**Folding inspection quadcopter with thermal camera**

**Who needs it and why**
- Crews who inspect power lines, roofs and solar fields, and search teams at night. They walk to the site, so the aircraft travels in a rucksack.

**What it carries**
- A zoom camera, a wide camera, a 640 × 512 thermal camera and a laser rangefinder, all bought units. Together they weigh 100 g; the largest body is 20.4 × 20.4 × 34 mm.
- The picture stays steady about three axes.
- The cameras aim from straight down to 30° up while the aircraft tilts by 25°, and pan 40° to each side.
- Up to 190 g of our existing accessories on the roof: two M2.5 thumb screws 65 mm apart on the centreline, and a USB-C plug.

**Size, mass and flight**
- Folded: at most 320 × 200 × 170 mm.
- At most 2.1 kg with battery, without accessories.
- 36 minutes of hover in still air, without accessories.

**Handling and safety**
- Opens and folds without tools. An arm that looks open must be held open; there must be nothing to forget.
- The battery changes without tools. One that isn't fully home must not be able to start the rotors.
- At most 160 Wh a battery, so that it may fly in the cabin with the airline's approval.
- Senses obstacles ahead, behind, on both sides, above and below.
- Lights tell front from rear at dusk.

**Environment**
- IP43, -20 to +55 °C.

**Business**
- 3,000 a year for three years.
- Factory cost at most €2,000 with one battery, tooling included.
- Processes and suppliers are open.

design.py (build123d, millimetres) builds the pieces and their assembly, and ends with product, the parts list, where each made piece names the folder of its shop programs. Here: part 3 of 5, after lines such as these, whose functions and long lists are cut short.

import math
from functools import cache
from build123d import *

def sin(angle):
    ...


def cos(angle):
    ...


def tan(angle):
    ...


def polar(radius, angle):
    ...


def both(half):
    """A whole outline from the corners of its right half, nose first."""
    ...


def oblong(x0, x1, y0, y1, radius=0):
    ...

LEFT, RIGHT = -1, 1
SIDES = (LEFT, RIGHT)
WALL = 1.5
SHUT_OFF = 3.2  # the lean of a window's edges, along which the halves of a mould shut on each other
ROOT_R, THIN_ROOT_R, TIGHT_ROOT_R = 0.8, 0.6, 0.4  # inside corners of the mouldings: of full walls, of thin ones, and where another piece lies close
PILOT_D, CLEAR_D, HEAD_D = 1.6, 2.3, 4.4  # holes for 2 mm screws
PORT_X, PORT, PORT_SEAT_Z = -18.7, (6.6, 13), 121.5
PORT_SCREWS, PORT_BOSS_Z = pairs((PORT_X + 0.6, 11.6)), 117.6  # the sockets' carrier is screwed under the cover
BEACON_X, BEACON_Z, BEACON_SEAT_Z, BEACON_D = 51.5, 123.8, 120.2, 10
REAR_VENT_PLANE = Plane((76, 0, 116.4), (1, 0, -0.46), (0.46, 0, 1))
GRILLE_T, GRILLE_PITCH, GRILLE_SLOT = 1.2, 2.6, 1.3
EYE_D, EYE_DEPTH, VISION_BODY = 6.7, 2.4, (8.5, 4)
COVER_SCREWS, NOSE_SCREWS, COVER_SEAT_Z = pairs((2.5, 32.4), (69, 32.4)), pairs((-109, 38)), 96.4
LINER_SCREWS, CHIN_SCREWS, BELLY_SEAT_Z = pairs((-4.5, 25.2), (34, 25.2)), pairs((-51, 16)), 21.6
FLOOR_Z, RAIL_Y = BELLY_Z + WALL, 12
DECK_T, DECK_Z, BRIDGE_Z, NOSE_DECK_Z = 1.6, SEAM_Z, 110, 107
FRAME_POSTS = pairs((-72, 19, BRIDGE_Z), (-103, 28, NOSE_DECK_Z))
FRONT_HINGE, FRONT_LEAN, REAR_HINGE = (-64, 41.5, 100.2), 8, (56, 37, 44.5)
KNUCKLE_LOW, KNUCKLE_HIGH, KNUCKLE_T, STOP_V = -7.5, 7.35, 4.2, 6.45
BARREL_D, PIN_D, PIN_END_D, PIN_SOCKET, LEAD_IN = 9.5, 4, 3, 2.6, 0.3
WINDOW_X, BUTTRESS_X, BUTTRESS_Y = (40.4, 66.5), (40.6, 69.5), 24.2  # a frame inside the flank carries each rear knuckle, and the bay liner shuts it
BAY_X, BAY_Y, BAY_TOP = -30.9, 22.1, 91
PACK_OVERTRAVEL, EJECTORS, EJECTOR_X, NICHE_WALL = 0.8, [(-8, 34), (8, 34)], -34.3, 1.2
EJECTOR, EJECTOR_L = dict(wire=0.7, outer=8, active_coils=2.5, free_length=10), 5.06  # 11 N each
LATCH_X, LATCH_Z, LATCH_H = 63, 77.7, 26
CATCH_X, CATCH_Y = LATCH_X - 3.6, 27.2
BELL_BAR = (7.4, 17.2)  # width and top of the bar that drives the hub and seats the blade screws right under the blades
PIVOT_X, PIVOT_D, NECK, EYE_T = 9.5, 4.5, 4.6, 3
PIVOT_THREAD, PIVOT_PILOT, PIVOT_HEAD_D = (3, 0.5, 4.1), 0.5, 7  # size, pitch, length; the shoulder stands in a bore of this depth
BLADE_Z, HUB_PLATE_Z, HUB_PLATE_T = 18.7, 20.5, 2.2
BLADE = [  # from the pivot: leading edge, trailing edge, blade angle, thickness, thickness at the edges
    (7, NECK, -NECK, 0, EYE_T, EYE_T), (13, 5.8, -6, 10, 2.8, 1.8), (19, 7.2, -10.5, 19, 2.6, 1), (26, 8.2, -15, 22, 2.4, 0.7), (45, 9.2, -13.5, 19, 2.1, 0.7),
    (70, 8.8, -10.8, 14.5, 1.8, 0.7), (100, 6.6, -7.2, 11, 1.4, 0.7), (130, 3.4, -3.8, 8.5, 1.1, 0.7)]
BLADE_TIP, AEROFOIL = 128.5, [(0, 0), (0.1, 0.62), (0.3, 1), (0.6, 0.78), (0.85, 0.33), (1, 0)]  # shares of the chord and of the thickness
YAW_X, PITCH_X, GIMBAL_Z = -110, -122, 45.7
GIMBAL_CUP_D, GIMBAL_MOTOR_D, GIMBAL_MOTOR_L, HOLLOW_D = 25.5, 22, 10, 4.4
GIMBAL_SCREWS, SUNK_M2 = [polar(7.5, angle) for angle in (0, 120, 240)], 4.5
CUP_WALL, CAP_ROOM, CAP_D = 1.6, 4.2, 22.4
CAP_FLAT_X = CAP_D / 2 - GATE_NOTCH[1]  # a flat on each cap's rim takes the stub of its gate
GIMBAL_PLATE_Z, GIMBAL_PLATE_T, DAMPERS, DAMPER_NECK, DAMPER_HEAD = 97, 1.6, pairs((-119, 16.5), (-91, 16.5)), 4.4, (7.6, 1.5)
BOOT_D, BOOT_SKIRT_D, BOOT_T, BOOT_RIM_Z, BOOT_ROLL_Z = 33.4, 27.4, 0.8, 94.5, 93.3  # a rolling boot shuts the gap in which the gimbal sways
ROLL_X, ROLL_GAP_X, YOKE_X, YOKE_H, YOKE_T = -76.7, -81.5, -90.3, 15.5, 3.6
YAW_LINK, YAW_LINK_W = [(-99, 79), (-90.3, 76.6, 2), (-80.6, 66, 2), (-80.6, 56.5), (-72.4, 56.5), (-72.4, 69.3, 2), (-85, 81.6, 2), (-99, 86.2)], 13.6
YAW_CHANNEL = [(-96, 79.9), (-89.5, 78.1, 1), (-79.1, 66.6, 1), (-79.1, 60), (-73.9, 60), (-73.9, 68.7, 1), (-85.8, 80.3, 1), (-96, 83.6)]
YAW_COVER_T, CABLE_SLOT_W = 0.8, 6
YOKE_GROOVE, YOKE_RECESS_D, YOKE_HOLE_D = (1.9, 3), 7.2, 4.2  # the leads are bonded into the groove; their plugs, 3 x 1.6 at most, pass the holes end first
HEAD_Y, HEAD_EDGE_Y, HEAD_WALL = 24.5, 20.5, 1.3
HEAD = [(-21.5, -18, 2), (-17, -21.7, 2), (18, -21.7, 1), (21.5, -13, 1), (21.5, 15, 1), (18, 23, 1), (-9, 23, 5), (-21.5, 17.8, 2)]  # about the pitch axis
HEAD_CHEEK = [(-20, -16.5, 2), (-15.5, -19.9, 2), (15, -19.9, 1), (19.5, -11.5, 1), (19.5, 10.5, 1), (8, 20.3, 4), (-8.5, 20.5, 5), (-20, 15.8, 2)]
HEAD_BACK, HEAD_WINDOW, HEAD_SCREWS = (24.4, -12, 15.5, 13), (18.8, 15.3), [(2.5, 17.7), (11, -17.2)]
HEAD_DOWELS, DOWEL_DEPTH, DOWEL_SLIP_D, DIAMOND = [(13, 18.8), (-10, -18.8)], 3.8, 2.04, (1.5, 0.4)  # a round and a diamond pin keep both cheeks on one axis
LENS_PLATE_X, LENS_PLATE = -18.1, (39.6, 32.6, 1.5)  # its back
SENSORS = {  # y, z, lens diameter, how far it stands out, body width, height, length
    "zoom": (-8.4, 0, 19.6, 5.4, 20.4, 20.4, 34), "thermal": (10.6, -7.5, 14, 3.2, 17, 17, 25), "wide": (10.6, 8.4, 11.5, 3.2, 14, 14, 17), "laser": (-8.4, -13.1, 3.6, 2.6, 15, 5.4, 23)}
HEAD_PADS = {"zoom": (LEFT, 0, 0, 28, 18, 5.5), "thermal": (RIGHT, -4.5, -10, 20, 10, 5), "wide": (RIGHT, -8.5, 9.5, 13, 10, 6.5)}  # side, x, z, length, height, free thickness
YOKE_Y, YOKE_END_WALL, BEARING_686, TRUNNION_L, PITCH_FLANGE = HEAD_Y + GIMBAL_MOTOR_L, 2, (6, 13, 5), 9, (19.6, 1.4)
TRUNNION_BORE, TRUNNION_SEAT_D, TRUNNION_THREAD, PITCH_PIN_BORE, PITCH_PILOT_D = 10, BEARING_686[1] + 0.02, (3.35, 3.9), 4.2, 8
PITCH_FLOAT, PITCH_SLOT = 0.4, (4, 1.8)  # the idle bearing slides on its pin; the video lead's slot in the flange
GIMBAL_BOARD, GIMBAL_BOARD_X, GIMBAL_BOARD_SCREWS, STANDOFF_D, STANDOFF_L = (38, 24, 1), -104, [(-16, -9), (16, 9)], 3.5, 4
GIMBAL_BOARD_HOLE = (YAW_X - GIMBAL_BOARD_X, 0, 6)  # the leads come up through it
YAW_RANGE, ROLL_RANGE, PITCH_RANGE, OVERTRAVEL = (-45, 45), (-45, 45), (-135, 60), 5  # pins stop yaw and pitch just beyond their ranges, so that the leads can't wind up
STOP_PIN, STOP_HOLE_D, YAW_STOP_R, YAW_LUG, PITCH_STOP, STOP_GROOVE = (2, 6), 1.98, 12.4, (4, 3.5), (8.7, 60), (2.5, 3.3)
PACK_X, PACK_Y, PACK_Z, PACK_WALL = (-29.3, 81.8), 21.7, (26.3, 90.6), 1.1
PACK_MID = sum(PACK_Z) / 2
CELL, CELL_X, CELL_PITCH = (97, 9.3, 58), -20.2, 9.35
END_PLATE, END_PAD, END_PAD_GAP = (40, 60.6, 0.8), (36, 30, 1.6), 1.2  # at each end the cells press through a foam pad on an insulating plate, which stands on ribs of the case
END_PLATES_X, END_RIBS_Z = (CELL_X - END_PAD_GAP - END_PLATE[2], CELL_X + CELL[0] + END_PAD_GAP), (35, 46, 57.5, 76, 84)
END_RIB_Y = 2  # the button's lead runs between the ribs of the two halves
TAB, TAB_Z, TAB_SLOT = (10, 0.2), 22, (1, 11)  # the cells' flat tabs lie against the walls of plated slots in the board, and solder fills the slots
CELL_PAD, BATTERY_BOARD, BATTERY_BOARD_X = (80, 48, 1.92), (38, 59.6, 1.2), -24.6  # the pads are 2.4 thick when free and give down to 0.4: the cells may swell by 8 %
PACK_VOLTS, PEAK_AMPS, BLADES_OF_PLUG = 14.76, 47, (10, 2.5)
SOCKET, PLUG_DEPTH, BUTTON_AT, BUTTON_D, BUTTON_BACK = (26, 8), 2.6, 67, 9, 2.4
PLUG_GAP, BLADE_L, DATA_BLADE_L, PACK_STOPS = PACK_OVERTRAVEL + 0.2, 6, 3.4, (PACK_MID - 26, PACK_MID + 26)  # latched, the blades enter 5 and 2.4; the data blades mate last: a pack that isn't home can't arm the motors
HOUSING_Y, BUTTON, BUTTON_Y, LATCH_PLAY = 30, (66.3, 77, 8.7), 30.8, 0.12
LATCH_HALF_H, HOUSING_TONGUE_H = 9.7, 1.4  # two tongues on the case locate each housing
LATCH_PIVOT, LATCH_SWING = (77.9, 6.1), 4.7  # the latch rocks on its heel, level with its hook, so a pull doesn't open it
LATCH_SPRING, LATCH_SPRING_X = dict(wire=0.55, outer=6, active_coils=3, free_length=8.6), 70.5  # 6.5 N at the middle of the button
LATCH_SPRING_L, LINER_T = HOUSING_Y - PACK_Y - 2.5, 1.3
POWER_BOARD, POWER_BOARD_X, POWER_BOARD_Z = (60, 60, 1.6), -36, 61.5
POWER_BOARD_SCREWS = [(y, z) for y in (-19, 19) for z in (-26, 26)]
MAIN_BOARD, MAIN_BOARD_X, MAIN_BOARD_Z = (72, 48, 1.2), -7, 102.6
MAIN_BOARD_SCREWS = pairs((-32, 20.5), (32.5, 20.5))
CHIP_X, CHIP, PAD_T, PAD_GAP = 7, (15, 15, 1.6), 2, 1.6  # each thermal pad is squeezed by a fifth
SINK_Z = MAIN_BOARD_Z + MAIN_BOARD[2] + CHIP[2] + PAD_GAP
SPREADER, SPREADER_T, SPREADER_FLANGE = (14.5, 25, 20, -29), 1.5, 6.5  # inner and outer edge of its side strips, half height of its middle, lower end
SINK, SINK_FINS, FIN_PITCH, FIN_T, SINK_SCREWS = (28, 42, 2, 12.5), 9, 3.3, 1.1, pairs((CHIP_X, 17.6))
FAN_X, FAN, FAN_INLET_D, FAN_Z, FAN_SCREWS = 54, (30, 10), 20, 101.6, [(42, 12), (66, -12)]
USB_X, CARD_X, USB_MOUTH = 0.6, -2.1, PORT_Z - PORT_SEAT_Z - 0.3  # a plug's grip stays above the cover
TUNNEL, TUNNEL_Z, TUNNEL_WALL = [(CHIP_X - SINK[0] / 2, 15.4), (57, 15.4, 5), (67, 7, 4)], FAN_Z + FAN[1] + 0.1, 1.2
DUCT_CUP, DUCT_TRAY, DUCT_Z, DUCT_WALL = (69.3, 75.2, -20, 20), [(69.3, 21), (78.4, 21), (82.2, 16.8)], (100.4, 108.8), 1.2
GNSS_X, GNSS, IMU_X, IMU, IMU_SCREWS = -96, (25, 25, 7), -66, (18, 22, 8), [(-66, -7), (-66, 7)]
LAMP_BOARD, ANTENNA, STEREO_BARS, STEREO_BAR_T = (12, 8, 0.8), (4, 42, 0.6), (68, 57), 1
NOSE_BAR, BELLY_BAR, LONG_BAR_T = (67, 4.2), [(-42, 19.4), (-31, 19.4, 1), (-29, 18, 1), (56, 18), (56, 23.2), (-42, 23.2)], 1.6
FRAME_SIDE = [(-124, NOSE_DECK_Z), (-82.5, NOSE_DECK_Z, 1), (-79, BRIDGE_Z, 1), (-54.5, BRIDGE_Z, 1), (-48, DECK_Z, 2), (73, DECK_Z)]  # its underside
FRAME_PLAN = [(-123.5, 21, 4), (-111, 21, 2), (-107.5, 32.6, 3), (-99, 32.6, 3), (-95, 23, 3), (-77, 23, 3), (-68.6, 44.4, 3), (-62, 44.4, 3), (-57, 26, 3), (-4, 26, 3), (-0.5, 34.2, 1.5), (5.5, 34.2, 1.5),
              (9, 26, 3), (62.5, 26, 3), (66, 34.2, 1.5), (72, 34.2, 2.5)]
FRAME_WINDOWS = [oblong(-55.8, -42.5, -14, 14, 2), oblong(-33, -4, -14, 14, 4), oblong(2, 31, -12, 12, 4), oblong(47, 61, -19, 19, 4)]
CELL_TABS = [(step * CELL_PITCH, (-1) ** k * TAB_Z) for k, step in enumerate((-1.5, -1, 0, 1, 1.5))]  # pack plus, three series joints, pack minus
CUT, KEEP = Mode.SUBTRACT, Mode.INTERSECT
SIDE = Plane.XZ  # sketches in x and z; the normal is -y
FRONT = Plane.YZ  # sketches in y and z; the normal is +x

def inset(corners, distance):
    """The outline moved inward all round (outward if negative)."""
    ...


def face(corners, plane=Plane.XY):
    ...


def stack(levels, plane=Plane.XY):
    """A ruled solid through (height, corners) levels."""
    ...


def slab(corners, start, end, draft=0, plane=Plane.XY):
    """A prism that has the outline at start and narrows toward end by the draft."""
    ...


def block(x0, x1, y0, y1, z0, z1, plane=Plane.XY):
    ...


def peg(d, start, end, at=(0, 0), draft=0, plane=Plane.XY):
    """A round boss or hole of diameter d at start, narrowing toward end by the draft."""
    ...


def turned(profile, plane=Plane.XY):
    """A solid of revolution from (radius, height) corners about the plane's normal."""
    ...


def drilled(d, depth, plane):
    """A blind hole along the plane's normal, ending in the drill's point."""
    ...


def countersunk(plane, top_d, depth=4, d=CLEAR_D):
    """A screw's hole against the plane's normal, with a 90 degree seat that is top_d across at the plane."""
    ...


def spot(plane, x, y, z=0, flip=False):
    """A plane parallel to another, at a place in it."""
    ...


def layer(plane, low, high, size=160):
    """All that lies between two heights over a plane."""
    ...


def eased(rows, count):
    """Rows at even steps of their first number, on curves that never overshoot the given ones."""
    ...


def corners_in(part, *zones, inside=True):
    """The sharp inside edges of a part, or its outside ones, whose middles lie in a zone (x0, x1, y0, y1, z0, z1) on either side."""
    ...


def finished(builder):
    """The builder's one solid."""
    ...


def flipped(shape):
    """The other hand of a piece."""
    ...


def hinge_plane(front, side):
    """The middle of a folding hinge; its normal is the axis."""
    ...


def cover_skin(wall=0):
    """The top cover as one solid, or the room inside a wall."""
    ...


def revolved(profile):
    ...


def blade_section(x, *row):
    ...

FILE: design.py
@cache
def make_ccw_blade():
    neck = BLADE[0][0]
    with BuildPart() as blade:
        loft([Face(blade_section(*row)) for row in eased(BLADE, 32)])
        add(slab([(0, -30), (BLADE_TIP - 3, -30), (BLADE_TIP - 3, -4.4), (BLADE_TIP, -2.6, 1.5), (BLADE_TIP, 2.2, 1.5), (BLADE_TIP - 3, 4), (BLADE_TIP - 3, 30), (0, 30)], -20, 20), mode=KEEP)
        with BuildSketch(Plane.XY.offset(-EYE_T / 2)):
            Circle(NECK)
            Rectangle(neck, 2 * NECK, align=(Align.MIN, Align.CENTER))
            Circle(PIVOT_D / 2 + 0.1, mode=CUT)
        extrude(amount=EYE_T)
    return finished(blade)


def make_cw_blade():
    return flipped(make_ccw_blade())


# ---------------------------------------------------------------- gimbal
# Mounting faces: each plane's normal points from the motor into the wall that it is screwed to.
YAW_TOP = Plane((YAW_X, 0, GIMBAL_PLATE_Z))
YAW_FOOT = Plane((YAW_X, 0, GIMBAL_PLATE_Z - GIMBAL_MOTOR_L), (1, 0, 0), (0, 0, -1))
ROLL_BACK = Plane((ROLL_X, 0, GIMBAL_Z), (0, 0, -1), (1, 0, 0))
ROLL_FACE = Plane((ROLL_X - GIMBAL_MOTOR_L, 0, GIMBAL_Z), (0, 0, -1), (-1, 0, 0))
YOKE_ENDS = [Plane((PITCH_X, side * YOKE_Y, GIMBAL_Z), (-1, 0, 0), (0, side, 0)) for side in SIDES]
HEAD_SIDES = [Plane((0, side * HEAD_Y, 0), (-1, 0, 0), (0, -side, 0)) for side in SIDES]  # in the head's own axes


def make_gimbal_stator():
    with BuildPart() as stator:
        add(revolved([(HOLLOW_D / 2, 0), (GIMBAL_MOTOR_D / 2, 0), (GIMBAL_MOTOR_D / 2, -3.6), (9.3, -3.6), (9.3, -6.6), (HOLLOW_D / 2 + 1.05, -6.6), (HOLLOW_D / 2 + 1.05, -1), (HOLLOW_D / 2, -1)]))
        add([peg(2, 0, -3.2, at) for at in GIMBAL_SCREWS], mode=CUT)
    return finished(stator)


def make_gimbal_rotor():
    low = -GIMBAL_MOTOR_L
    with BuildPart() as rotor:
        add(revolved([(HOLLOW_D / 2, -1.05), (HOLLOW_D / 2, low), (GIMBAL_MOTOR_D / 2, low), (GIMBAL_MOTOR_D / 2, -3.8), (9.5, -3.8), (9.5, -6.65), (HOLLOW_D / 2 + 1, -6.65), (HOLLOW_D / 2 + 1, -1.05)]))
        add([peg(2, low, low + 3, at) for at in GIMBAL_SCREWS], mode=CUT)
    return finished(rotor)


def motor_holes(plane, wall):
    """Three countersunk holes and the cable's way through a wall that carries a motor."""
    return [countersunk(spot(plane, x, y, wall), SUNK_M2, wall + 0.1, 2.2) for x, y in GIMBAL_SCREWS] + [peg(HOLLOW_D + 0.6, -0.1, wall + 1, plane=plane)]


def cap_room(plane, wall):
    return peg(CAP_D + 0.3, wall + CAP_ROOM + 3, wall, draft=2, plane=plane)


def gimbal_plate_outline():
    (x0, _), (x1, y) = DAMPERS[0], DAMPERS[-1]
    return both([(x0 - 5, y + 4.4, 4.4), (x0 + 4.6, y + 4.4, 4), (x0 + 7.5, y - 3.5, 3), (x1 - 7.5, y - 3.5, 3), (x1 - 4.6, y + 4.4, 4), (x1 + 6, y + 4.4, 4.4)])


def gimbal_board_screws():
    return [(GIMBAL_BOARD_X + x, y) for x, y in GIMBAL_BOARD_SCREWS]


def make_gimbal_plate():
    with BuildPart() as plate:
        with BuildSketch():
            add(face(gimbal_plate_outline()))
            with Locations(*DAMPERS):
                Circle(DAMPER_NECK / 2, mode=CUT)
            with Locations(*gimbal_board_screws()):
                Circle(STANDOFF_D / 2, mode=CUT)
            with Locations((YAW_X + YAW_STOP_R, 0)):
                Circle(STOP_HOLE_D / 2, mode=CUT)
        extrude(amount=GIMBAL_PLATE_T)
        add(motor_holes(Plane((YAW_X, 0, 0)), GIMBAL_PLATE_T), mode=CUT)
    return finished(plate)


def make_damper():
    """Its two necks sit in the gimbal plate and in the frame."""
    neck, top = DAMPER_NECK / 2, NOSE_DECK_Z - GIMBAL_PLATE_Z
    head, high = DAMPER_HEAD[0] / 2, DAMPER_HEAD[1]
    half = [(1.2, -high), (neck + 0.3, -high), (head, -0.7), (head, 0), (neck, 0), (neck, GIMBAL_PLATE_T), (head, GIMBAL_PLATE_T), (head, 2.5), (neck + 0.4, 2.9)]
    whole = half + [(neck + 2.2, (top + DECK_T) / 2, 1.6)] + [(r, top + DECK_T - z) for r, z in half[::-1]]
    with BuildPart() as damper:
        with BuildSketch(SIDE):
            add(face(whole))
        revolve(axis=Axis.Z)
    return finished(damper)


def make_gimbal_boot():
    """Its flange is bonded under the gimbal plate, its rim into the shell; between them it rolls, and leaves the dampers their travel."""
    inner, outer, t, top = BOOT_SKIRT_D / 2, BOOT_D / 2, BOOT_T, GIMBAL_PLATE_Z
    low = BOOT_ROLL_Z - (outer - inner) / 2
    with BuildPart() as boot:
        with BuildSketch(SIDE):
            with BuildLine():
                Polyline((inner, BOOT_ROLL_Z), (inner, top - t), (GIMBAL_MOTOR_D / 2 + 0.1, top - t), (GIMBAL_MOTOR_D / 2 + 0.1, top), (inner + t, top), (inner + t, BOOT_ROLL_Z))
                ThreePointArc((inner + t, BOOT_ROLL_Z), ((inner + outer) / 2, low + t), (outer - t, BOOT_ROLL_Z))
                Polyline((outer - t, BOOT_ROLL_Z), (outer - t, BOOT_RIM_Z), (outer, BOOT_RIM_Z), (outer, BOOT_ROLL_Z))
                ThreePointArc((outer, BOOT_ROLL_Z), ((inner + outer) / 2, low), (inner, BOOT_ROLL_Z))
            make_face()
        revolve(axis=Axis.Z)
        add(slab(oblong(GIMBAL_MOTOR_D / 2 - 1, YAW_STOP_R + STOP_PIN[0] / 2 + 0.1, -1.2, 1.2, 1), top - t - 0.1, top + 1), mode=CUT)  # the stop pin
    return finished(boot)


def make_cable_bush():
    """Lines the cables' hole in a wall that carries a motor; z = 0 is the wall's free face."""
    r, low = HOLLOW_D / 2, 0.1 - CUP_WALL
    return revolved([(r, low), (r + 0.28, low), (r + 0.28, 0), (r + 1.1, 0), (r + 1.1, 0.4), (r + 0.3, 0.4), (r, 0.1)])


def cable_slots():
    """From the yaw arm's cups into its channel."""
    skirt = CUP_WALL + CAP_ROOM
    return [slab(oblong(10, 15.5, -CABLE_SLOT_W / 2, CABLE_SLOT_W / 2, 1), skirt + 5, CUP_WALL + 1.4, 3, YAW_FOOT),
            slab(oblong(-17.5, -10, -CABLE_SLOT_W / 2, CABLE_SLOT_W / 2, 1), skirt + 1, CUP_WALL + 0.2, 3, ROLL_BACK)]


def yaw_lugs():
    """On the rim of the upper cup; each meets the stop pin with its side."""
    (wide, high), rim, r = YAW_LUG, Plane(YAW_FOOT.offset(-5).origin), GIMBAL_CUP_D / 2
    ring = turned([(r - 1.3, 0), (r - 0.02, 0), (r - 0.12, high), (r - 1.2, high)])
    angle = YAW_RANGE[1] + OVERTRAVEL + math.degrees(math.asin((wide + STOP_PIN[0]) / 2 / YAW_STOP_R))
    return [rim.location * Rot(0, 0, side * angle) * (ring & slab(oblong(r - 3, r + 1, -wide / 2, wide / 2), 0, high, 1.5)) for side in SIDES]


@cache
def cast_yaw_arm():
    skirt = CUP_WALL + CAP_ROOM
    with BuildPart() as arm:
        add(stack([(-YAW_LINK_W / 2 + 0.8, inset(YAW_LINK, 0.2)), (0, YAW_LINK), (YAW_LINK_W / 2, inset(YAW_LINK, 0.22))], SIDE))
        add(peg(GIMBAL_CUP_D, -5, skirt + 3, plane=YAW_FOOT) & slab([(-130, 81.2), (-107, 81.2), (-90, 76.8), (-90, 95), (-130, 95)], -20, 20, plane=SIDE))
        add(peg(GIMBAL_CUP_D, ROLL_GAP_X + 0.5 - ROLL_X, skirt, plane=ROLL_BACK))
        for plane in (YAW_FOOT, ROLL_BACK):
            add(peg(GIMBAL_MOTOR_D + 0.5, 0, -6, draft=-2, plane=plane), mode=CUT)
            add(cap_room(plane, CUP_WALL), mode=CUT)
        add(slab(YAW_CHANNEL, -YAW_LINK_W / 2, YAW_LINK_W / 2 - 2, 2.5, SIDE), mode=CUT)
        add(cable_slots(), mode=CUT)
        add(yaw_lugs())
    return finished(arm)


def make_yaw_arm():
    with BuildPart() as arm:
        add(cast_yaw_arm())
        add(motor_holes(YAW_FOOT, CUP_WALL) + motor_holes(ROLL_BACK, CUP_WALL), mode=CUT)
    return finished(arm)


def yaw_cover_outline():
    return inset(YAW_CHANNEL, -1.05)


def make_yaw_arm_cover():
    with BuildPart() as cover:
        extrude(face(yaw_cover_outline()), YAW_COVER_T, dir=(0, 0, 1))
    return finished(cover)


def yoke_cable_hole(end):
    """Drilled from the room under a cap to the yoke's inner face."""
    return Plane(end.from_local_coords((-7, 0, YOKE_END_WALL + 2.6)), (0, 0, 1), -end.x_dir * cos(32) - end.z_dir * sin(32))


def yoke_groove(grown=0):
    """Along the yoke's inner face, with a round recess for the cable bush; it widens toward the front, where its slide leaves."""
    floor, half = YOKE_X + YOKE_GROOVE[0] + grown, YOKE_GROOVE[1] / 2 + grown
    plan = both([(floor - 70, 33.7 + grown), (-95.9 + grown, 33.3 + grown, 3), (floor, 21.5, 5)])
    wedge = [(floor + 1, GIMBAL_Z - half), (floor + 1, GIMBAL_Z + half), (floor - 80, GIMBAL_Z + half + 2.8), (floor - 80, GIMBAL_Z - half - 2.8)]
    recess = peg(YOKE_RECESS_D + 2 * grown, ROLL_FACE.origin.X - floor, 70, draft=-2, plane=ROLL_FACE)
    return (slab(plan, GIMBAL_Z - 6, GIMBAL_Z + 6) & slab(wedge, -40, 40, plane=SIDE)).fuse(recess)


@cache
def cast_yoke(stock=0):
    """With stock, the inner faces of its ends stand proud and have draft."""
    inner, back = YOKE_Y + 0.6, YOKE_X + YOKE_T
    band = [(PITCH_X + 11, inner + YOKE_T), (-97, inner + YOKE_T, 7), (back, 22, 7)]
    inside = [(PITCH_X + 11, inner), (-99, inner, 6), (YOKE_X, 21, 6)]
    plan = both(band)[:3] + both(band)[3:] + both(inside)[::-1]
    with BuildPart() as yoke:
        add(stack([(GIMBAL_Z - YOKE_H / 2, inset(plan, 0.25)), (GIMBAL_Z, plan), (GIMBAL_Z + YOKE_H / 2, inset(plan, 0.25))]))
        add(peg(GIMBAL_CUP_D, ROLL_FACE.origin.X - ROLL_GAP_X + 0.5, YOKE_T, plane=ROLL_FACE) & ridge(Plane((YOKE_X - 0.02, 0, GIMBAL_Z), (0, 1, 0), (1, 0, 0))))
        add(peg(GIMBAL_MOTOR_D + 0.5, 0, -6, draft=-2, plane=ROLL_FACE), mode=CUT)
        for end in YOKE_ENDS:
            add(peg(GIMBAL_CUP_D - 0.5, -1, YOKE_END_WALL + CAP_ROOM, plane=end) & (ridge(end.offset(-stock)) if stock else layer(end, 0, 9)))
            add(stack([(1.2, [(-5, -11.2), (-22, -7.2), (-22, 7.2), (-5, 11.2)]), (3.4, [(-5, -11), (-23, -7), (-23, 7), (-5, 11)]), (5.6, [(-5, -10.4), (-16, -7), (-16, 7), (-5, 10.4)])], end))
            add(cap_room(end, YOKE_END_WALL), mode=CUT)
        add(yoke_groove(), mode=CUT)
    return finished(yoke)


def ridge(plane):
    """All that lies beyond an upright face, which is drafted up and down from its middle."""
    return slab([(0, 0), (0.35, 14), (14, 14), (14, -14), (0.35, -14)], -20, 20, plane=Plane(plane.origin, plane.z_dir, plane.z_dir.cross(Vector(0, 0, 1))))


def make_yoke():
    motor_end, idle_end = YOKE_ENDS
    with BuildPart() as yoke:
        add(cast_yoke())
        add(motor_holes(ROLL_FACE, YOKE_T - 0.1) + motor_holes(motor_end, YOKE_END_WALL), mode=CUT)
        add([peg(2, -1, 3, at, plane=idle_end) for at in GIMBAL_SCREWS] + [peg(PITCH_PILOT_D, -1, 3, plane=idle_end), peg(STOP_HOLE_D, -1, 3, polar(*PITCH_STOP), plane=idle_end)], mode=CUT)
        add([peg(YOKE_HOLE_D, 0, 13, plane=yoke_cable_hole(end)) for end in YOKE_ENDS], mode=CUT)
    return finished(yoke)


def make_motor_cap():
    with BuildPart() as cap:
        with BuildSketch(SIDE):
            add(face([(CAP_D / 2 - 1.25, 0), (CAP_D / 2 - 0.17, 0), (CAP_D / 2 - 0.02, CAP_ROOM), (0, CAP_ROOM), (0, CAP_ROOM - 1), (CAP_D / 2 - 1.35, CAP_ROOM - 1)]))
        revolve(axis=Axis.Z)
        add(slab(oblong(-13, -8, -CABLE_SLOT_W / 2, CABLE_SLOT_W / 2), -0.1, CAP_ROOM - 1, 3), mode=CUT)
        add(slab(oblong(CAP_FLAT_X, CAP_D, -6, 6), CAP_ROOM, -0.1, -1), mode=CUT)
        add(slab(oblong(CAP_FLAT_X - 1.3, CAP_FLAT_X - 0.3, -3.5, 3.5), CAP_ROOM - 0.5, 0, 1.5))  # keeps the wall behind the flat
        add(slab(oblong(8, 13, -4, 4), -0.1, PITCH_FLANGE[1] + 0.3, 3), mode=CUT)  # there it ends above the pitch pin's flange
    return finished(cap)


def stop_groove_angles():
    """Where the stop pin stands in the trunnion at both ends of its travel."""
    return PITCH_STOP[1] - PITCH_RANGE[1] - OVERTRAVEL, PITCH_STOP[1] - PITCH_RANGE[0] + OVERTRAVEL


def make_pitch_trunnion():
    """The head's idle end; it carries the bearing, and a groove for the stop pin."""
    r, seat = GIMBAL_MOTOR_D / 2, TRUNNION_SEAT_D / 2
    floor = TRUNNION_L - BEARING_686[2]
    with BuildPart() as trunnion:
        add(revolved([(TRUNNION_BORE / 2, 0), (r, 0), (r, TRUNNION_L - 0.3), (r - 0.3, TRUNNION_L), (seat + 0.3, TRUNNION_L), (seat, TRUNNION_L - 0.3), (seat, floor), (TRUNNION_BORE / 2, floor)]))
        for x, y in GIMBAL_SCREWS:
            add([peg(2, 0, TRUNNION_THREAD[0], (x, y)), drilled(1.6, TRUNNION_THREAD[1], spot(Plane.XY, x, y))], mode=CUT)
        first, last = stop_groove_angles()
        with BuildSketch(Plane.XY.offset(TRUNNION_L)):
            SlotArc(Edge.make_circle(PITCH_STOP[0], start_angle=first, end_angle=last), STOP_GROOVE[0])
        extrude(amount=-STOP_GROOVE[1], mode=CUT)
    return finished(trunnion)


def pitch_pin_profile():
    """Hollow, for the video lead; z = 0 is the yoke's inner face."""
    bore, seat, pilot, rim = PITCH_PIN_BORE / 2, BEARING_686[0] / 2 - 0.005, PITCH_PILOT_D / 2 - 0.02, PITCH_FLANGE[0] / 2
    shoulder, back = TRUNNION_L - GIMBAL_MOTOR_L + PITCH_FLOAT, YOKE_END_WALL + PITCH_FLANGE[1]
    tip = shoulder - BEARING_686[2] - PITCH_FLOAT
    return [(bore, tip), (seat - 0.3, tip), (seat, tip + 0.3), (seat, shoulder), (pilot - 0.3, shoulder), (pilot, shoulder + 0.3), (pilot, YOKE_END_WALL), (rim, YOKE_END_WALL), (rim, back), (bore, back)]


def make_pitch_pin():
    flange_t = PITCH_FLANGE[1]
    with BuildPart() as pin:
        add(revolved(pitch_pin_profile()))
        add([countersunk(spot(Plane.XY, x, y, YOKE_END_WALL + flange_t), SUNK_M2, flange_t + 0.1, 2.2) for x, y in GIMBAL_SCREWS], mode=CUT)
        with BuildSketch(Plane.XY.offset(YOKE_END_WALL + flange_t)):
            SlotCenterPoint((-PITCH_FLANGE[0] / 2, 0), (0, 0), PITCH_SLOT[0])
        extrude(amount=-PITCH_SLOT[1], mode=CUT)
    return finished(pin)


def head_skin(wall=0):
    """The right half of the head, or the room inside a wall."""
    back_x, low, high, wide = HEAD_BACK
    start = -bool(wall)
    shell = stack([(-start, inset(HEAD, wall)), (0.4 * wall - HEAD_EDGE_Y, inset(HEAD, 0.55 + wall)), (wall - HEAD_Y, inset(HEAD_CHEEK, 0.5 * wall))], SIDE)
    return shell.fuse(slab(inset(oblong(16, back_x, low, high, 1), wall), -start, wall - wide, 2, SIDE))


def head_window():
    """The die's halves shut on each other along its upper and lower edge, so these lean"""
    wide, high = HEAD_WINDOW
    near, far = (high + (wide / 2 - y) * tan(SHUT_OFF) for y in (-2, wide))
    return slab([(-2, -near), (wide, -far, 3), (wide, far, 3), (-2, near)], -24, LENS_PLATE_X - 1, plane=FRONT)


@cache
def cast_head_half():
    with BuildPart() as room:
        add(head_skin(HEAD_WALL))
        for x, z in HEAD_SCREWS + HEAD_DOWELS:
            way = math.copysign(1, z)
            add(slab(oblong(x - 2.1, x + 2.1, z - way * 2.1, z + way * 8, 2), 0, -HEAD_Y, -1.5, SIDE), mode=CUT)
        add([slab(oblong(LENS_PLATE_X + 0.1, LENS_PLATE_X + 1.5, z - 3, z + 3), 0.6 - LENS_PLATE[0] / 2 - 0.3, -HEAD_Y, -1.5, SIDE) for z in (-9, 9)], mode=CUT)  # ribs behind the lens plate
    with BuildPart() as half:
        add(head_skin())
        add(room.part, mode=CUT)
        add(head_window(), mode=CUT)
    return finished(half)


def make_right_head_shell():
    with BuildPart() as half:
        add(cast_head_half())
        add(motor_holes(HEAD_SIDES[1], HEAD_WALL), mode=CUT)
        for x, z in HEAD_SCREWS:
            add([peg(2, 0, -6.5, (x, z), plane=SIDE), drilled(1.6, 7.5, spot(SIDE, x, z, flip=True))], mode=CUT)
        add([drilled(STOP_HOLE_D, DOWEL_DEPTH, spot(SIDE, x, z, flip=True)) for x, z in HEAD_DOWELS], mode=CUT)
    return finished(half)


def make_left_head_shell():
    with BuildPart() as half:
        add(flipped(cast_head_half()))
        add(motor_holes(HEAD_SIDES[0], HEAD_WALL), mode=CUT)
        add([countersunk(spot(SIDE, x, z, HEAD_Y), SUNK_M2, HEAD_Y + 1, 2.2) for x, z in HEAD_SCREWS], mode=CUT)
        add([drilled(DOWEL_SLIP_D, DOWEL_DEPTH, spot(SIDE, x, z)) for x, z in HEAD_DOWELS], mode=CUT)
    return finished(half)


def lens_holes():
    """In the lens plate: across, up, diameter. The rangefinder has one lens to send and one to receive."""
    return [(y + dy, z, d + 0.2) for name, (y, z, d, *_) in SENSORS.items() for dy in sensor_eyes(name)]


def sensor_eyes(name):
    return (-4.6, 4.6) if name == "laser" else (0,)


def make_lens_plate():
    with BuildPart() as plate:
        with BuildSketch():
            RectangleRounded(*LENS_PLATE[:2], 3)
            for y, z, d in lens_holes():
                with Locations((-y, z)):
                    Circle(d / 2, mode=CUT)
        extrude(amount=LENS_PLATE[2])
    return finished(plate)


def sensor(name):
    """A camera unit; its shoulder is z = 0, and it looks along +z."""
    _, _, d, out, wide, high, length = SENSORS[name]
    with BuildPart() as unit:
        with BuildSketch():
            RectangleRounded(wide, high, 1)
        extrude(amount=-length)
        for x in sensor_eyes(name):
            add(peg(d, 0, out, (x, 0)))
            add(peg(window_d(name) + 0.1, out - 1.2, out, (x, 0)), mode=CUT)
    return finished(unit)


def head_pad_place(name):
    """On the side of a sensor's body, in the head's own axes."""
    (side, x, z, *_), (y, _, _, _, wide, *_) = HEAD_PADS[name], SENSORS[name]
    return Plane((x, y + side * wide / 2, z), (1, 0, 0), (0, side, 0)).location


def window_d(name):
    return round(0.78 * SENSORS[name][2], 1)


def disc(d, high, bore=0):
    with BuildPart() as part:
        with BuildSketch():
            Circle(d / 2)
            if bore:
                Circle(bore / 2, mode=CUT)
        extrude(amount=high)
    return finished(part)


# ---------------------------------------------------------------- battery and its bay
def case_skin(wall=0):
    """The right half of the battery's case, or the room inside a wall."""
    corners = inset(oblong(*PACK_X, *PACK_Z, 3), wall)
    return stack([(bool(wall), corners), (1 + 0.4 * wall - PACK_Y, inset(corners, 0.3)), (wall - PACK_Y, inset(corners, 1.3 - 0.6 * wall))], SIDE)


def case_notches():
    """At the seam: for the socket and for the button."""
    wide, high = SOCKET[0] / 2 + 0.2, SOCKET[1] / 2 + 0.1
    flare = (wide + 1) * tan(SHUT_OFF)  # the socket's flanges cover it
    return [slab([(-1, PACK_MID - high - flare), (wide, PACK_MID - high), (wide, PACK_MID + high), (-1, PACK_MID + high + flare)], PACK_X[0] - 1, PACK_X[0] + 3, plane=FRONT),
            peg(BUTTON_D + 0.1, PACK_X[1] - 3, PACK_X[1] + 1, (0, BUTTON_AT), plane=FRONT)]


def bay_front(z):
    return BAY_X - 0.3 + (z - FLOOR_Z + 1) * tan(0.55)

@cache
def case_half(side):
    low, high = PACK_Z[0] + 0.6, PACK_Z[1] - 0.6
    with BuildPart() as half:
        add(case_skin())
        add(case_skin(PACK_WALL), mode=CUT)
        for z, way in ((low, 1), (high, -1)):
            for x in (0, 45) if side == RIGHT else (22, 68):  # these ribs reach into the other half and align it
                add(slab(oblong(x - 0.1, x + 1.6, z + way * (PACK_WALL - 0.5), z + way * 2.35), 0.5 - PACK_Y, 2, 0.55, SIDE))
                add(slab(oblong(x + 0.2, x + 1.3, z, z + way * 1.3), 0.8 - PACK_Y, -0.01, 0.55, SIDE))
            for x0, x1 in ((BATTERY_BOARD_X - BATTERY_BOARD[2] - 1.4, BATTERY_BOARD_X - BATTERY_BOARD[2]), (BATTERY_BOARD_X, END_PLATES_X[0])):  # the board's slot; the front end plate stands on its rear rib
                add(slab(oblong(x0, x1, z, z + way * 3.4), 0.5 - PACK_Y, -4, 0.55, SIDE))
        add(slab(oblong(END_PLATES_X[0] - 1.1, END_PLATES_X[0], low, high), 0.5 - PACK_Y, -BATTERY_BOARD[0] / 2 - 0.1, plane=SIDE))  # and on this ledge
        for z in END_RIBS_Z:  # the rear end plate stands on these, clear of the button
            add(slab(oblong(END_PLATES_X[1] + END_PLATE[2], PACK_X[1] - 0.4, z - 0.65, z + 0.65), 0.8 - PACK_Y, -END_RIB_Y, 0.55, SIDE))
        add(housing_tongues())
        for z in PACK_STOPS:  # these pads meet the bay's front wall when the pack is pushed past its hooks, and spare the connector
            add(slab([(bay_front(z - 2.5) + PACK_OVERTRAVEL, z - 2.5), (PACK_X[0] + 0.6, z - 2.5), (PACK_X[0] + 0.6, z + 2.5), (bay_front(z + 2.5) + PACK_OVERTRAVEL, z + 2.5)], 0, -3, plane=SIDE))
        add(case_notches(), mode=CUT)
        add(peg(3, -PACK_Y + 0.2, -PACK_Y - 1.2, (LATCH_SPRING_X, LATCH_Z), 5, SIDE))  # the latch spring's seat
    return finished(half)


def make_right_case():
    return case_half(RIGHT)


def make_left_case():
    return flipped(case_half(LEFT))


def latch_plane(side):
    """On the case's side: x aft, z outward."""
    return Plane((0, side * PACK_Y, LATCH_Z), (1, 0, 0), (0, side, 0))


def latch_room():
    return oblong(LATCH_X + 1.3, PACK_X[1] - 2.9, 1.3 - LATCH_H / 2 + 0.6, LATCH_H / 2 - 1.9, 1.2)


def housing_tongues():
    """On the right case's side, just inside the housing's upper and lower wall."""
    plane = latch_plane(RIGHT)
    room = slab(inset(latch_room(), 0.04), -0.3, HOUSING_TONGUE_H, 0.6, plane)
    return [room & block(LATCH_X, PACK_X[1], side * (LATCH_HALF_H + 0.35), side * LATCH_H, -1, 3, plane) for side in SIDES]


def hook_notch():
    return slab(oblong(LATCH_X - 1, LATCH_X + 3, -4.7, 4.7), -0.1, CATCH_Y - PACK_Y + 0.2, SHUT_OFF)


def make_latch_housing():
    high = HOUSING_Y - PACK_Y
    corners = oblong(LATCH_X, PACK_X[1] - 0.6, -LATCH_H / 2, LATCH_H / 2, 2)
    with BuildPart() as housing:
        add(stack([(0, corners), (high - 1.6, inset(corners, 0.12)), (high, oblong(LATCH_X + 0.5, PACK_X[1] - 2.6, 0.6 - LATCH_H / 2, LATCH_H / 2 - 0.6, 2))]))
        add(slab(latch_room(), 0, high - 1.3, 0.6), mode=CUT)
        add(slab(oblong(BUTTON[0] - 0.25, BUTTON[1] + 0.25, -BUTTON[2] - 0.25, BUTTON[2] + 0.25, 2), 0, high + 1), mode=CUT)
        add(hook_notch(), mode=CUT)
    return finished(housing)


def latch_body():
    """Its front bears on the housing when the pack pulls."""
    (front, _, _), (back, _, _), *_ = latch_room()
    return oblong(front + 0.06, back - 0.55, -LATCH_HALF_H, LATCH_HALF_H, 1)


def latch_skirt():
    """The height of the skirt's edge, which meets the case when the hook is clear."""
    x, z = LATCH_PIVOT
    return z - (z - (x - latch_body()[0][0]) * sin(LATCH_SWING)) / cos(LATCH_SWING)


def make_latch():
    stop, top, arm = HOUSING_Y - PACK_Y - 1.3, BUTTON_Y - PACK_Y, CATCH_Y - PACK_Y - 0.2
    back = latch_body()[1][0]
    with BuildPart() as latch:
        add(slab(latch_body(), latch_skirt(), stop, 0.6))
        add(slab(oblong(back - 1.2, back - 0.05, 1.2 - LATCH_HALF_H, LATCH_HALF_H - 1.2), latch_skirt(), 0.05, 1))  # the heel
        add(slab(oblong(BUTTON[0], BUTTON[1], -BUTTON[2], BUTTON[2], 1.8), stop, top - 0.4))
        with Locations(((BUTTON[0] + BUTTON[1]) / 2, 0, top - 0.4)):
            with GridLocations(2.1, 0, 4, 1):
                Box(1.1, 14, 0.4, align=(Align.CENTER, Align.CENTER, Align.MIN))
        add(slab(inset(latch_body(), 1.25), latch_skirt(), stop - 1.2, 1), mode=CUT)
        add(peg(3, stop - 1.1, stop - 2.7, (LATCH_SPRING_X, 0), 5))
        hook = [(LATCH_X + 2.2, arm - 1.6), (LATCH_X + 2.2, arm), (CATCH_X - LATCH_PLAY, arm), (CATCH_X - LATCH_PLAY, arm + 1.3), (CATCH_X - 1.3, arm + 1.3), (CATCH_X - 4, arm - 0.5), (CATCH_X - 4, arm - 1.6)]
        add(slab(hook, -4, 4, plane=SIDE))
    return finished(latch)


def make_latch_spring():
    return disc(LATCH_SPRING["outer"], LATCH_SPRING_L, LATCH_SPRING["outer"] - 2 * LATCH_SPRING["wire"])


def make_ejector_spring():
    return disc(EJECTOR["outer"], EJECTOR_L, EJECTOR["outer"] - 2 * EJECTOR["wire"])


def tab_slots():
    """Across and up, from the middle of the pack."""
    return [oblong(y - 0.9, y + 0.9, z - TAB[0] / 2 - 0.5, z + TAB[0] / 2 + 0.5, 0.8) for y, z in CELL_TABS]


def end_plate(slots=()):
    """The button's lead passes the notch in its lower edge."""
    wide, high, thick = END_PLATE
    with BuildPart() as plate:
        with BuildSketch():
            RectangleRounded(wide, high, 2)
            with Locations((0, -high / 2)):
                RectangleRounded(5, 3, 1, mode=CUT)
            for slot in slots:
                add(face(slot), mode=CUT)
        extrude(amount=thick)
    return finished(plate)


def make_front_end_plate():
    return end_plate(tab_slots())


def make_rear_end_plate():
    return end_plate()


def cell_tab(reach):
    """It leaves the cell's end at the origin, lies along it for the reach, and goes forward through the board."""
    (wide, thick), length = TAB, CELL_X - BATTERY_BOARD_X + BATTERY_BOARD[2] + 0.4
    with BuildPart() as tab:
        add(block(-0.6, 0, -thick / 2, thick / 2, -wide / 2, wide / 2))
        add(block(-0.6 - thick, -0.6, -thick / 2, reach, -wide / 2, wide / 2))
        add(block(-length, -0.6, reach - thick, reach, -wide / 2, wide / 2))
    return finished(tab)


def tab_places(series):
    """The pack's two end tabs, or the six that meet in pairs."""
    spots = [((k - 1.5) * CELL_PITCH, y, z) for k in range(4) for y, z in CELL_TABS[k:k + 2]]
    return [Pos(CELL_X, own, PACK_MID + z) * Rot(180 * (y < own), 0, 0) for own, y, z in spots if (abs(y - own) > 1) == series]


def niches(wall=0):
    """In the bay's front wall, open at the bottom: the seats of the springs that press on the pack."""
    r = EJECTOR["outer"] / 2 + 0.15 + wall
    low = FLOOR_Z - (not wall)
    return [slab(oblong(EJECTOR_X - wall - 0.08, BAY_X + 0.3 - wall, y - r - 0.1, y + r + 0.1), low, z + r, 0.55) for y, z in EJECTORS]


def bay_skin(wall):
    """The battery bay, grown by a wall; it is open at the tail and at the bottom."""
    return slab(oblong(BAY_X - wall - 0.3, 90, -BAY_Y - 0.5 - wall, BAY_Y + 0.5 + wall, 1 + wall), FLOOR_Z - (wall < LINER_T), BAY_TOP + wall, 0.55)


def power_board_plane():
    """The power board's underside: x across, y up, parts toward the nose."""
    return Plane((POWER_BOARD_X, 0, POWER_BOARD_Z), (0, -1, 0), (-1, 0, 0))


def behind_liner():
    """Its sides reach on past the rear hinges' windows, and end ahead of the latches."""
    step, lean = REAR_HINGE[2] + 13, tan(SHUT_OFF)
    low, high = BUTTRESS_X[1] - 0.3, LATCH_X - 1.6
    return slab([(low + (step - 20) * lean, 20), (100, 20), (100, 100), (high - (100 - step) * lean, 100), (high, step + 0.5), (low, step)], -40, 40, plane=SIDE)


def liner_relief():
    """Lifts the sides' lower edges clear of the rounded feet of the shell's buttresses."""
    x, z = BUTTRESS_X[0] - 1, FLOOR_Z + 0.15
    return slab([(x - 1, FLOOR_Z - 1), (x - 1, FLOOR_Z), (x, z), (110, z), (110, FLOOR_Z - 1)], -45, 45, plane=SIDE)


def plug_window():
    return slab(inset(oblong(-SOCKET[0] / 2, SOCKET[0] / 2, PACK_MID - SOCKET[1] / 2, PACK_MID + SOCKET[1] / 2, 0.1), -1.5), BAY_X - 4, BAY_X + 2, plane=FRONT)


def make_bay_liner():
    board, wall = power_board_plane(), BAY_X - POWER_BOARD_X
    with BuildPart() as liner:
        add(bay_skin(LINER_T))
        add([peg(4.4, FLOOR_Z, FLOOR_Z + 6.5, at, 1) for at in LINER_SCREWS])
        add([peg(4.6, 0, -wall + 0.3, at, -1, board) for at in POWER_BOARD_SCREWS])
        add(niches(NICHE_WALL))
        fillet(corners_in(liner.part, (BAY_X - 1.8, BAY_X, 0, BAY_Y, FLOOR_Z, BAY_TOP), (BAY_X, 90, BAY_Y + 1, 30, FLOOR_Z, 35)), THIN_ROOT_R)  # round the niches and the bosses
        add([bay_skin(0), *niches()], mode=CUT)
        fillet(corners_in(liner.part, (EJECTOR_X - 0.5, BAY_X - 1.8, 0, 14, FLOOR_Z, 45)), TIGHT_ROOT_R)  # in the niches
        fillet(corners_in(liner.part, (BAY_X, 90, -1, 30, BAY_TOP - 0.1, BAY_TOP + 0.1)), THIN_ROOT_R)  # under the roof
        add([behind_liner(), plug_window(), liner_relief()], mode=CUT)
        add([peg(PILOT_D, FLOOR_Z - 1, FLOOR_Z + 8, at) for at in LINER_SCREWS], mode=CUT)
        add([peg(PILOT_D, 1, -wall + 0.7, at, plane=board) for at in POWER_BOARD_SCREWS], mode=CUT)
    return finished(liner)


def brick(length, wide, high, radius=0.6):
    """A bought unit of plain shape, standing on z = 0."""
    with BuildPart() as part:
        with BuildSketch():
            RectangleRounded(length, wide, radius)
        extrude(amount=high)
    return finished(part)


def blade_contacts(extra=0):
    """The blades stand along the connector's z; the middle two carry data."""
    ways, pitch = BLADES_OF_PLUG
    spots = [pitch * (k - (ways - 1) / 2) for k in range(ways)]
    return [block(x - 0.3 - extra, x + 0.3 + extra, -2.5 - extra, 2.5 + extra, 0, BLADE_L if extra or abs(x) > pitch else DATA_BLADE_L) for x in spots]


def make_battery_plug():
    with BuildPart() as plug:
        add(brick(SOCKET[0] + 1, SOCKET[1] + 1, PLUG_DEPTH))
        with Locations((0, 0, PLUG_DEPTH)):
            add(blade_contacts())
    return finished(plug)


def make_battery_socket():
    """Its two flanges hold the case's wall between them, so the plugging force bypasses the board."""
    mouth = POWER_BOARD_X + PLUG_DEPTH + PLUG_GAP
    with BuildPart() as socket:
        add(brick(*SOCKET, BATTERY_BOARD_X - BATTERY_BOARD[2] - mouth))
        for x in (PACK_X[0] - 0.85, PACK_X[0] + PACK_WALL + 0.25):
            with Locations((0, 0, x - mouth)):
                add(brick(SOCKET[0] + 2, SOCKET[1] + 2, 0.8))
        add(blade_contacts(0.03), mode=CUT)
    return finished(socket)


def make_power_button():
    return revolved([(0, 0.9), (BUTTON_D / 2 - 0.5, 0.9), (BUTTON_D / 2, 0.4), (BUTTON_D / 2, -1.5), (BUTTON_D / 2 + 1, -1.5), (BUTTON_D / 2 + 1, -BUTTON_BACK), (0, -BUTTON_BACK)])


# ---------------------------------------------------------------- frame, boards and cooling
def over_frame(lift):
    """All that lies over the frame's underside, raised by lift."""
    corners = [(-130, NOSE_DECK_Z), *FRAME_SIDE[1:-1], (80, DECK_Z), (80, 140), (-130, 140)]
    return slab(inset(corners, lift), -60, 60, plane=SIDE)


def main_board_screws():
    return [(MAIN_BOARD_X + x, y) for x, y in MAIN_BOARD_SCREWS]


def frame_bosses():
    """Tapped bosses on the frame: x, y, foot, top."""
    return ([(x, y, DECK_Z, MAIN_BOARD_Z) for x, y in main_board_screws()] + [(x, y, DECK_Z, SINK_Z) for x, y in SINK_SCREWS]
            + [(x, y, DECK_Z, FAN_Z) for x, y in FAN_SCREWS] + [(x, y, z, z + 4.6) for x, y, z in FRAME_POSTS])


@cache
def cast_frame():
    with BuildPart() as frame:
        add(slab(both(FRAME_PLAN), DECK_Z - 0.1, 115, 0.8) & over_frame(0))
        add(over_frame(DECK_T), mode=CUT)
        add([slab(window, DECK_Z - 1, 115, -2) for window in FRAME_WINDOWS], mode=CUT)
        add([peg(4.4, top, foot + 0.5, (x, y), -3) for x, y, foot, top in frame_bosses()])
        add([slab(oblong(-44, 58, y - 0.9, y + 0.9, 0.8), DECK_Z + 1, DECK_Z + 3.6, 5) for y in (-24.6, 24.6)])
        add(slab(oblong(-59, -57, -25, 25, 0.9), BRIDGE_Z + 1, BRIDGE_Z + 4.4, 5))
        for side in SIDES:
            hinge = hinge_plane(True, side)
            x, y, _ = hinge.from_local_coords((0, 0, 9))
            add(peg(5.3, BRIDGE_Z + 0.5, BRIDGE_Z - 4, (x, y), 2) & layer(hinge, KNUCKLE_HIGH, 20))
        add([peg(DAMPER_NECK, NOSE_DECK_Z - 1, NOSE_DECK_Z + 3, at) for at in DAMPERS], mode=CUT)
    return finished(frame)


def make_frame():
    with BuildPart() as frame:
        add(cast_frame())
        add([peg(2, foot - 1, top + 1, (x, y)) for x, y, foot, top in frame_bosses()], mode=CUT)
        add([peg(2.2, DECK_Z - 1, 115, at) for at in COVER_SCREWS + IMU_SCREWS], mode=CUT)
        add([countersunk(spot(hinge_plane(True, side), 0, 0, KNUCKLE_HIGH, True), PIN_END_D + 0.05 + 2 * LEAD_IN, 7, PIN_END_D + 0.05) for side in SIDES], mode=CUT)
    return finished(frame)


def sink_section():
    _, wide, base, high = SINK
    fins = [corner for y in (FIN_PITCH * ((SINK_FINS - 1) / 2 - k) for k in range(SINK_FINS))
            for corner in ((y + FIN_T / 2 + 0.1, base), (y + FIN_T / 2 - 0.05, high), (y - FIN_T / 2 + 0.05, high), (y - FIN_T / 2 - 0.1, base))]
    return [(-wide / 2, 0), (wide / 2, 0), (wide / 2, base), *fins, (-wide / 2, base)]


def make_heat_sink():
    with BuildPart() as sink:
        with BuildSketch(FRONT):
            Polygon(*sink_section(), align=None)
        extrude(amount=SINK[0] / 2, both=True)
        with Locations(*[(x - CHIP_X, y) for x, y in SINK_SCREWS]):
            Hole(1.1)
    return finished(sink)


def board(size, holes=(), cutouts=(), radius=1.5):
    with BuildPart() as bare:
        with BuildSketch():
            RectangleRounded(size[0], size[1], radius)
            for x, y, d in [(x, y, 2.2) for x, y in holes] + list(cutouts):
                with Locations((x, y)):
                    Circle(d / 2, mode=CUT)
        extrude(amount=size[2])
    return finished(bare)


def make_power_board():
    return board(POWER_BOARD, POWER_BOARD_SCREWS)


def sink_post_holes():
    return [(x - MAIN_BOARD_X, y, 5.6) for x, y in SINK_SCREWS]


def make_main_board():
    return board(MAIN_BOARD, MAIN_BOARD_SCREWS, sink_post_holes())


def make_gimbal_board():
    return board(GIMBAL_BOARD, GIMBAL_BOARD_SCREWS, [GIMBAL_BOARD_HOLE])


def make_battery_board():
    with BuildPart() as bare:
        add(board(BATTERY_BOARD))
        with BuildSketch():
            with Locations(*CELL_TABS):
                SlotOverall(TAB_SLOT[1], TAB_SLOT[0], rotation=90)
        extrude(amount=BATTERY_BOARD[2], mode=CUT)
    return finished(bare)


def make_lamp_board():
    return board(LAMP_BOARD, radius=1)


def make_flank_stereo_bar():
    return brick(STEREO_BARS[0], 6, STEREO_BAR_T, 2)


def make_cross_stereo_bar():
    return brick(STEREO_BARS[1], 8, STEREO_BAR_T, 2)


def make_nose_stereo_bar():
    return brick(*NOSE_BAR, LONG_BAR_T, 1)


def make_belly_stereo_bar():
    with BuildPart() as bar:
        extrude(face(BELLY_BAR), LONG_BAR_T, dir=(0, 0, 1))
    return finished(bar)


def spreader_bend():
    """Where its side strips begin to bend over, up from the power board's middle."""
    return DECK_Z - PAD_GAP - POWER_BOARD_Z - 2 * SPREADER_T


def spreader_flat(top):
    inner, outer, middle, low = SPREADER
    half = [(inner, -middle, 2), (inner, low, 2), (outer, low, 2), (outer, top), (inner, top), (inner, middle, 2)]
    with BuildSketch() as flat:
        add(face(half + [(-x, *rest) for x, *rest in half[::-1]]))
        with Locations(*POWER_BOARD_SCREWS):
            Circle(CLEAR_D / 2, mode=CUT)
    return flat.face()


def make_heat_spreader():
    """Takes the motor bridges' heat up to the frame; the bends' radius is one thickness."""
    (inner, outer, *_), t, bend = SPREADER, SPREADER_T, spreader_bend()
    with BuildPart() as spreader:
        extrude(spreader_flat(bend), t, dir=(0, 0, 1))
        for start in (inner, -outer):
            with BuildSketch(FRONT.offset(start)):
                with Locations((bend, -t)):
                    Circle(2 * t)
                    Circle(t, mode=CUT)
                    Rectangle(2 * t, 2 * t, align=Align.MIN, mode=KEEP)
                with Locations((bend + t, -t)):
                    Rectangle(t, SPREADER_FLANGE, align=(Align.MIN, Align.MAX))
            extrude(amount=outer - inner)
    return finished(spreader)


def tunnel_skin(wall=0):
    """The air tunnel's outline, or the room between its sides, which is open at the front."""
    (x, y), *rest = TUNNEL
    return slab(inset(both([(x - 3 * bool(wall), y), *rest]), wall), 124, SINK_Z - bool(wall), 0.6)


def ahead_of_tunnel():
    """The front edges of its sides lean back toward the heat sink's base."""
    x, top = TUNNEL[0][0], 124
    return slab([(x, top), (x + (top - 100) * tan(SHUT_OFF), 100), (x - 10, 100), (x - 10, top)], -20, 20, plane=SIDE)


def make_air_tunnel():
    """The top cover is its roof: the blower can draw air only through the heat sink's fins."""
    lip, floor, sides = CHIP_X + SINK[0] / 2 + 0.2, TUNNEL_Z + TUNNEL_WALL, SINK_Z + SINK[2] + 0.2
    with BuildPart() as room:
        add(tunnel_skin(TUNNEL_WALL))
        add(slab([(lip - 0.02, 100), (lip + 0.1, floor), (80, floor), (80, 100)], -20, 20, plane=SIDE), mode=CUT)
    with BuildPart() as tunnel:
        add(tunnel_skin())
        add(room.part, mode=CUT)
        add([slab([(-20, 100), (-20, sides), (lip - 0.1, sides), (lip, 100)], -20, 20, plane=SIDE), ahead_of_tunnel()], mode=CUT)
        add(slab([(lip + TUNNEL_WALL, 100), (lip + TUNNEL_WALL + 0.15, TUNNEL_Z), (80, TUNNEL_Z), (80, 100)], -20, 20, plane=SIDE), mode=CUT)
        fillet(corners_in(tunnel.part, (lip, 80, -1, 20, SINK_Z + 1, floor + 1)), THIN_ROOT_R)
        add(peg(FAN_INLET_D + 1, TUNNEL_Z - 1, floor + 1, (FAN_X, 0)), mode=CUT)
        add(slab(oblong(BEACON_X - 10, BEACON_X - 8.6, -20, -10), BEACON_SEAT_Z - 1.4, 124, -3), mode=CUT)  # the beacon's lead
        add(cover_skin(WALL), mode=KEEP)
    return finished(tunnel)


def make_blower():
    size, high = FAN
    with BuildPart() as fan:
        add(brick(size, size, 2, 3))
        add(peg(size - 2, 0, high))
        add(block(0, size / 2, -6, size / 2 - 1, 0, high))
        add(peg(size - 4.5, 1, high - 1), mode=CUT)
        add(block(0, size / 2, -5, size / 2 - 2.25, 1, high - 1), mode=CUT)
        add(peg(FAN_INLET_D, 2, high), mode=CUT)
        add(peg(11, 1, high - 2))
        with PolarLocations(0, 11):
            add(block(5, 11.8, 1.6, 2.3, 2, high - 2))
        with Locations(*[(x - FAN_X, y) for x, y in FAN_SCREWS]):
            Hole(1.1)
    return finished(fan)


def duct_skin(wall=0):
    """A cup behind the blower, under a tray as wide as the rear grille; or the room inside a wall."""
    low, shelf = (z + wall for z in DUCT_Z)
    return slab(inset(oblong(*DUCT_CUP), wall), shelf, low, 1).fuse(slab(inset(both(DUCT_TRAY), wall), shelf, 120, -1))


def duct_window():
    """It faces the blower's outlet."""
    return slab(oblong(-5.8, FAN[0] / 2 - 1.4, FAN_Z + 0.4, FAN_Z + FAN[1] - 0.4), DUCT_CUP[0] - 1, DUCT_CUP[0] + DUCT_WALL + 0.5, plane=FRONT)


def make_exhaust_duct():
    """Leads the blower's air out by the rear grille, so that fresh air comes in by the front ones."""
    with BuildPart() as duct:
        add(duct_skin())
        add(duct_skin(DUCT_WALL), mode=CUT)
        fillet(corners_in(duct.part, (60, 90, -1, 30, DUCT_Z[0], 119)), THIN_ROOT_R)
        add([duct_window(), layer(REAR_VENT_PLANE, -2 * GRILLE_T, 30)], mode=CUT)
    return finished(duct)


def make_vision_camera():
    with BuildPart() as camera:
        with BuildSketch():
            RectangleRounded(VISION_BODY[0], VISION_BODY[0], 0.8)
        extrude(amount=-VISION_BODY[1])
        with BuildSketch(SIDE):
            add(face([(0, 0), (EYE_D / 2 - 0.1, 0), (EYE_D / 2 - 0.1, EYE_DEPTH + 0.5), (2.5, EYE_DEPTH + 0.5), (1.3, EYE_DEPTH + 1.15, 1), (0, EYE_DEPTH + 1.15)]))
        revolve(axis=Axis.Z)
    return finished(camera)


def make_satellite_receiver():
    with BuildPart() as unit:
        add(brick(GNSS[0], GNSS[1], 3, 1))
        add(brick(GNSS[0] - 3, GNSS[1] - 3, GNSS[2], 3))
    return finished(unit)


def make_inertial_module():
    with BuildPart() as unit:
        add(brick(*IMU, 2))
        add([peg(2, IMU[2], IMU[2] - 4.5, (x - IMU_X, y)) for x, y in IMU_SCREWS], mode=CUT)
    return finished(unit)


def make_range_sensor():
    with BuildPart() as unit:
        add(brick(9, 14, 3.5))
        add(slab(oblong(-2.5, 2.5, -5, 5, 1), 0, -1.3))
    return finished(unit)


def make_usb_socket():
    """Its face lies under the port; the ears of its base take two screws, so they bear the plug's push."""
    base, (x, y) = PORT_BOSS_Z - PORT_SEAT_Z, PORT_SCREWS[1]
    with BuildPart() as unit:
        add(slab(oblong(-4.8, PORT[0] / 2 - 0.2, -8.5, 8.5, 1), 0, base))
        add(slab(oblong(x - PORT_X - 2.4, x - PORT_X + 2.4, -y - 2.4, y + 2.4, 2), base, base - 1.6))
        add([peg(CLEAR_D, base, base - 1.6, (x - PORT_X, side * y)) for side in SIDES], mode=CUT)
        with Locations((USB_X, 0)):
            add(slab(oblong(-1.6, 1.6, -4.5, 4.5, 1.5), USB_MOUTH - 7.5, USB_MOUTH))
            add(slab(oblong(-1.28, 1.28, -4.17, 4.17, 1.2), USB_MOUTH - 6.2, USB_MOUTH), mode=CUT)  # USB Type-C receptacle, 8.34 x 2.56
            add(block(-0.35, 0.35, -3.3, 3.3, USB_MOUTH - 6.5, USB_MOUTH - 1.5))
        with Locations((CARD_X, 0)):
            add(block(-0.9, 0.9, -6.9, 6.9, -14.6, -1))
            add(block(-0.55, 0.55, -5.6, 5.6, -14, 1), mode=CUT)  # microSD card, 11 x 15 x 1
    return finished(unit)


# ---------------------------------------------------------------- standard parts
def screw(d, length, head_d, head_h, kind="pan"):
    """Pan heads stand on z = 0; countersunk ones end there."""
    r, head = d / 2, head_d / 2
    top = [(r, -head_h), (head, 0), (0, 0)] if kind == "sunk" else [(r, 0), (head, 0), (head, 0.5 * head_h), (0.7 * head, head_h), (0, head_h)]
    with BuildPart() as part:
        add(revolved([(0, -length), (r - 0.25, -length), (r, 0.25 - length), *top]))
        with BuildSketch(Plane.XY.offset(top[-1][1])):
            RegularPolygon(0.36 * d, 6)
        extrude(amount=-0.6 * head_h, mode=CUT)
    return finished(part)


def make_blade_screw():
    """M3 shoulder screw; z = 0 is the shoulder's end, which is drawn tight in its bore in the bell and leaves the blade free to fold."""
    high, (size, _, length), r, head = HUB_PLATE_Z + HUB_PLATE_T - 1 - BELL_BAR[1] + PIVOT_PILOT, PIVOT_THREAD, PIVOT_D / 2 - 0.015, PIVOT_HEAD_D / 2
    with BuildPart() as part:
        add(revolved([(0, -length), (size / 2, -length), (size / 2, 0), (r, 0), (r, high), (head, high), (head, high + 1), (head - 0.4, high + 1.4), (0, high + 1.4)]))
        with BuildSketch(Plane.XY.offset(high + 1.4)):
            RegularPolygon(1.15, 6)
        extrude(amount=-1.5, mode=CUT)
    return finished(part)


def make_stop_pin():
    r, length = STOP_PIN[0] / 2, STOP_PIN[1]
    return revolved([(0, 0), (r - 0.2, 0), (r, 0.2), (r, length - 0.2), (r - 0.2, length), (0, length)])


def make_diamond_pin():
    """Its upper half is relieved along x, and bears on two lands."""
    (d, length), (wide, land) = STOP_PIN, DIAMOND
    with BuildPart() as pin:
        add(peg(d, 0, length / 2))
        add(slab([(-land / 2, -d / 2), (land / 2, -d / 2), (wide / 2, 0), (land / 2, d / 2), (-land / 2, d / 2), (-wide / 2, 0)], length / 2, length))
        add(make_stop_pin(), mode=KEEP)
    return finished(pin)
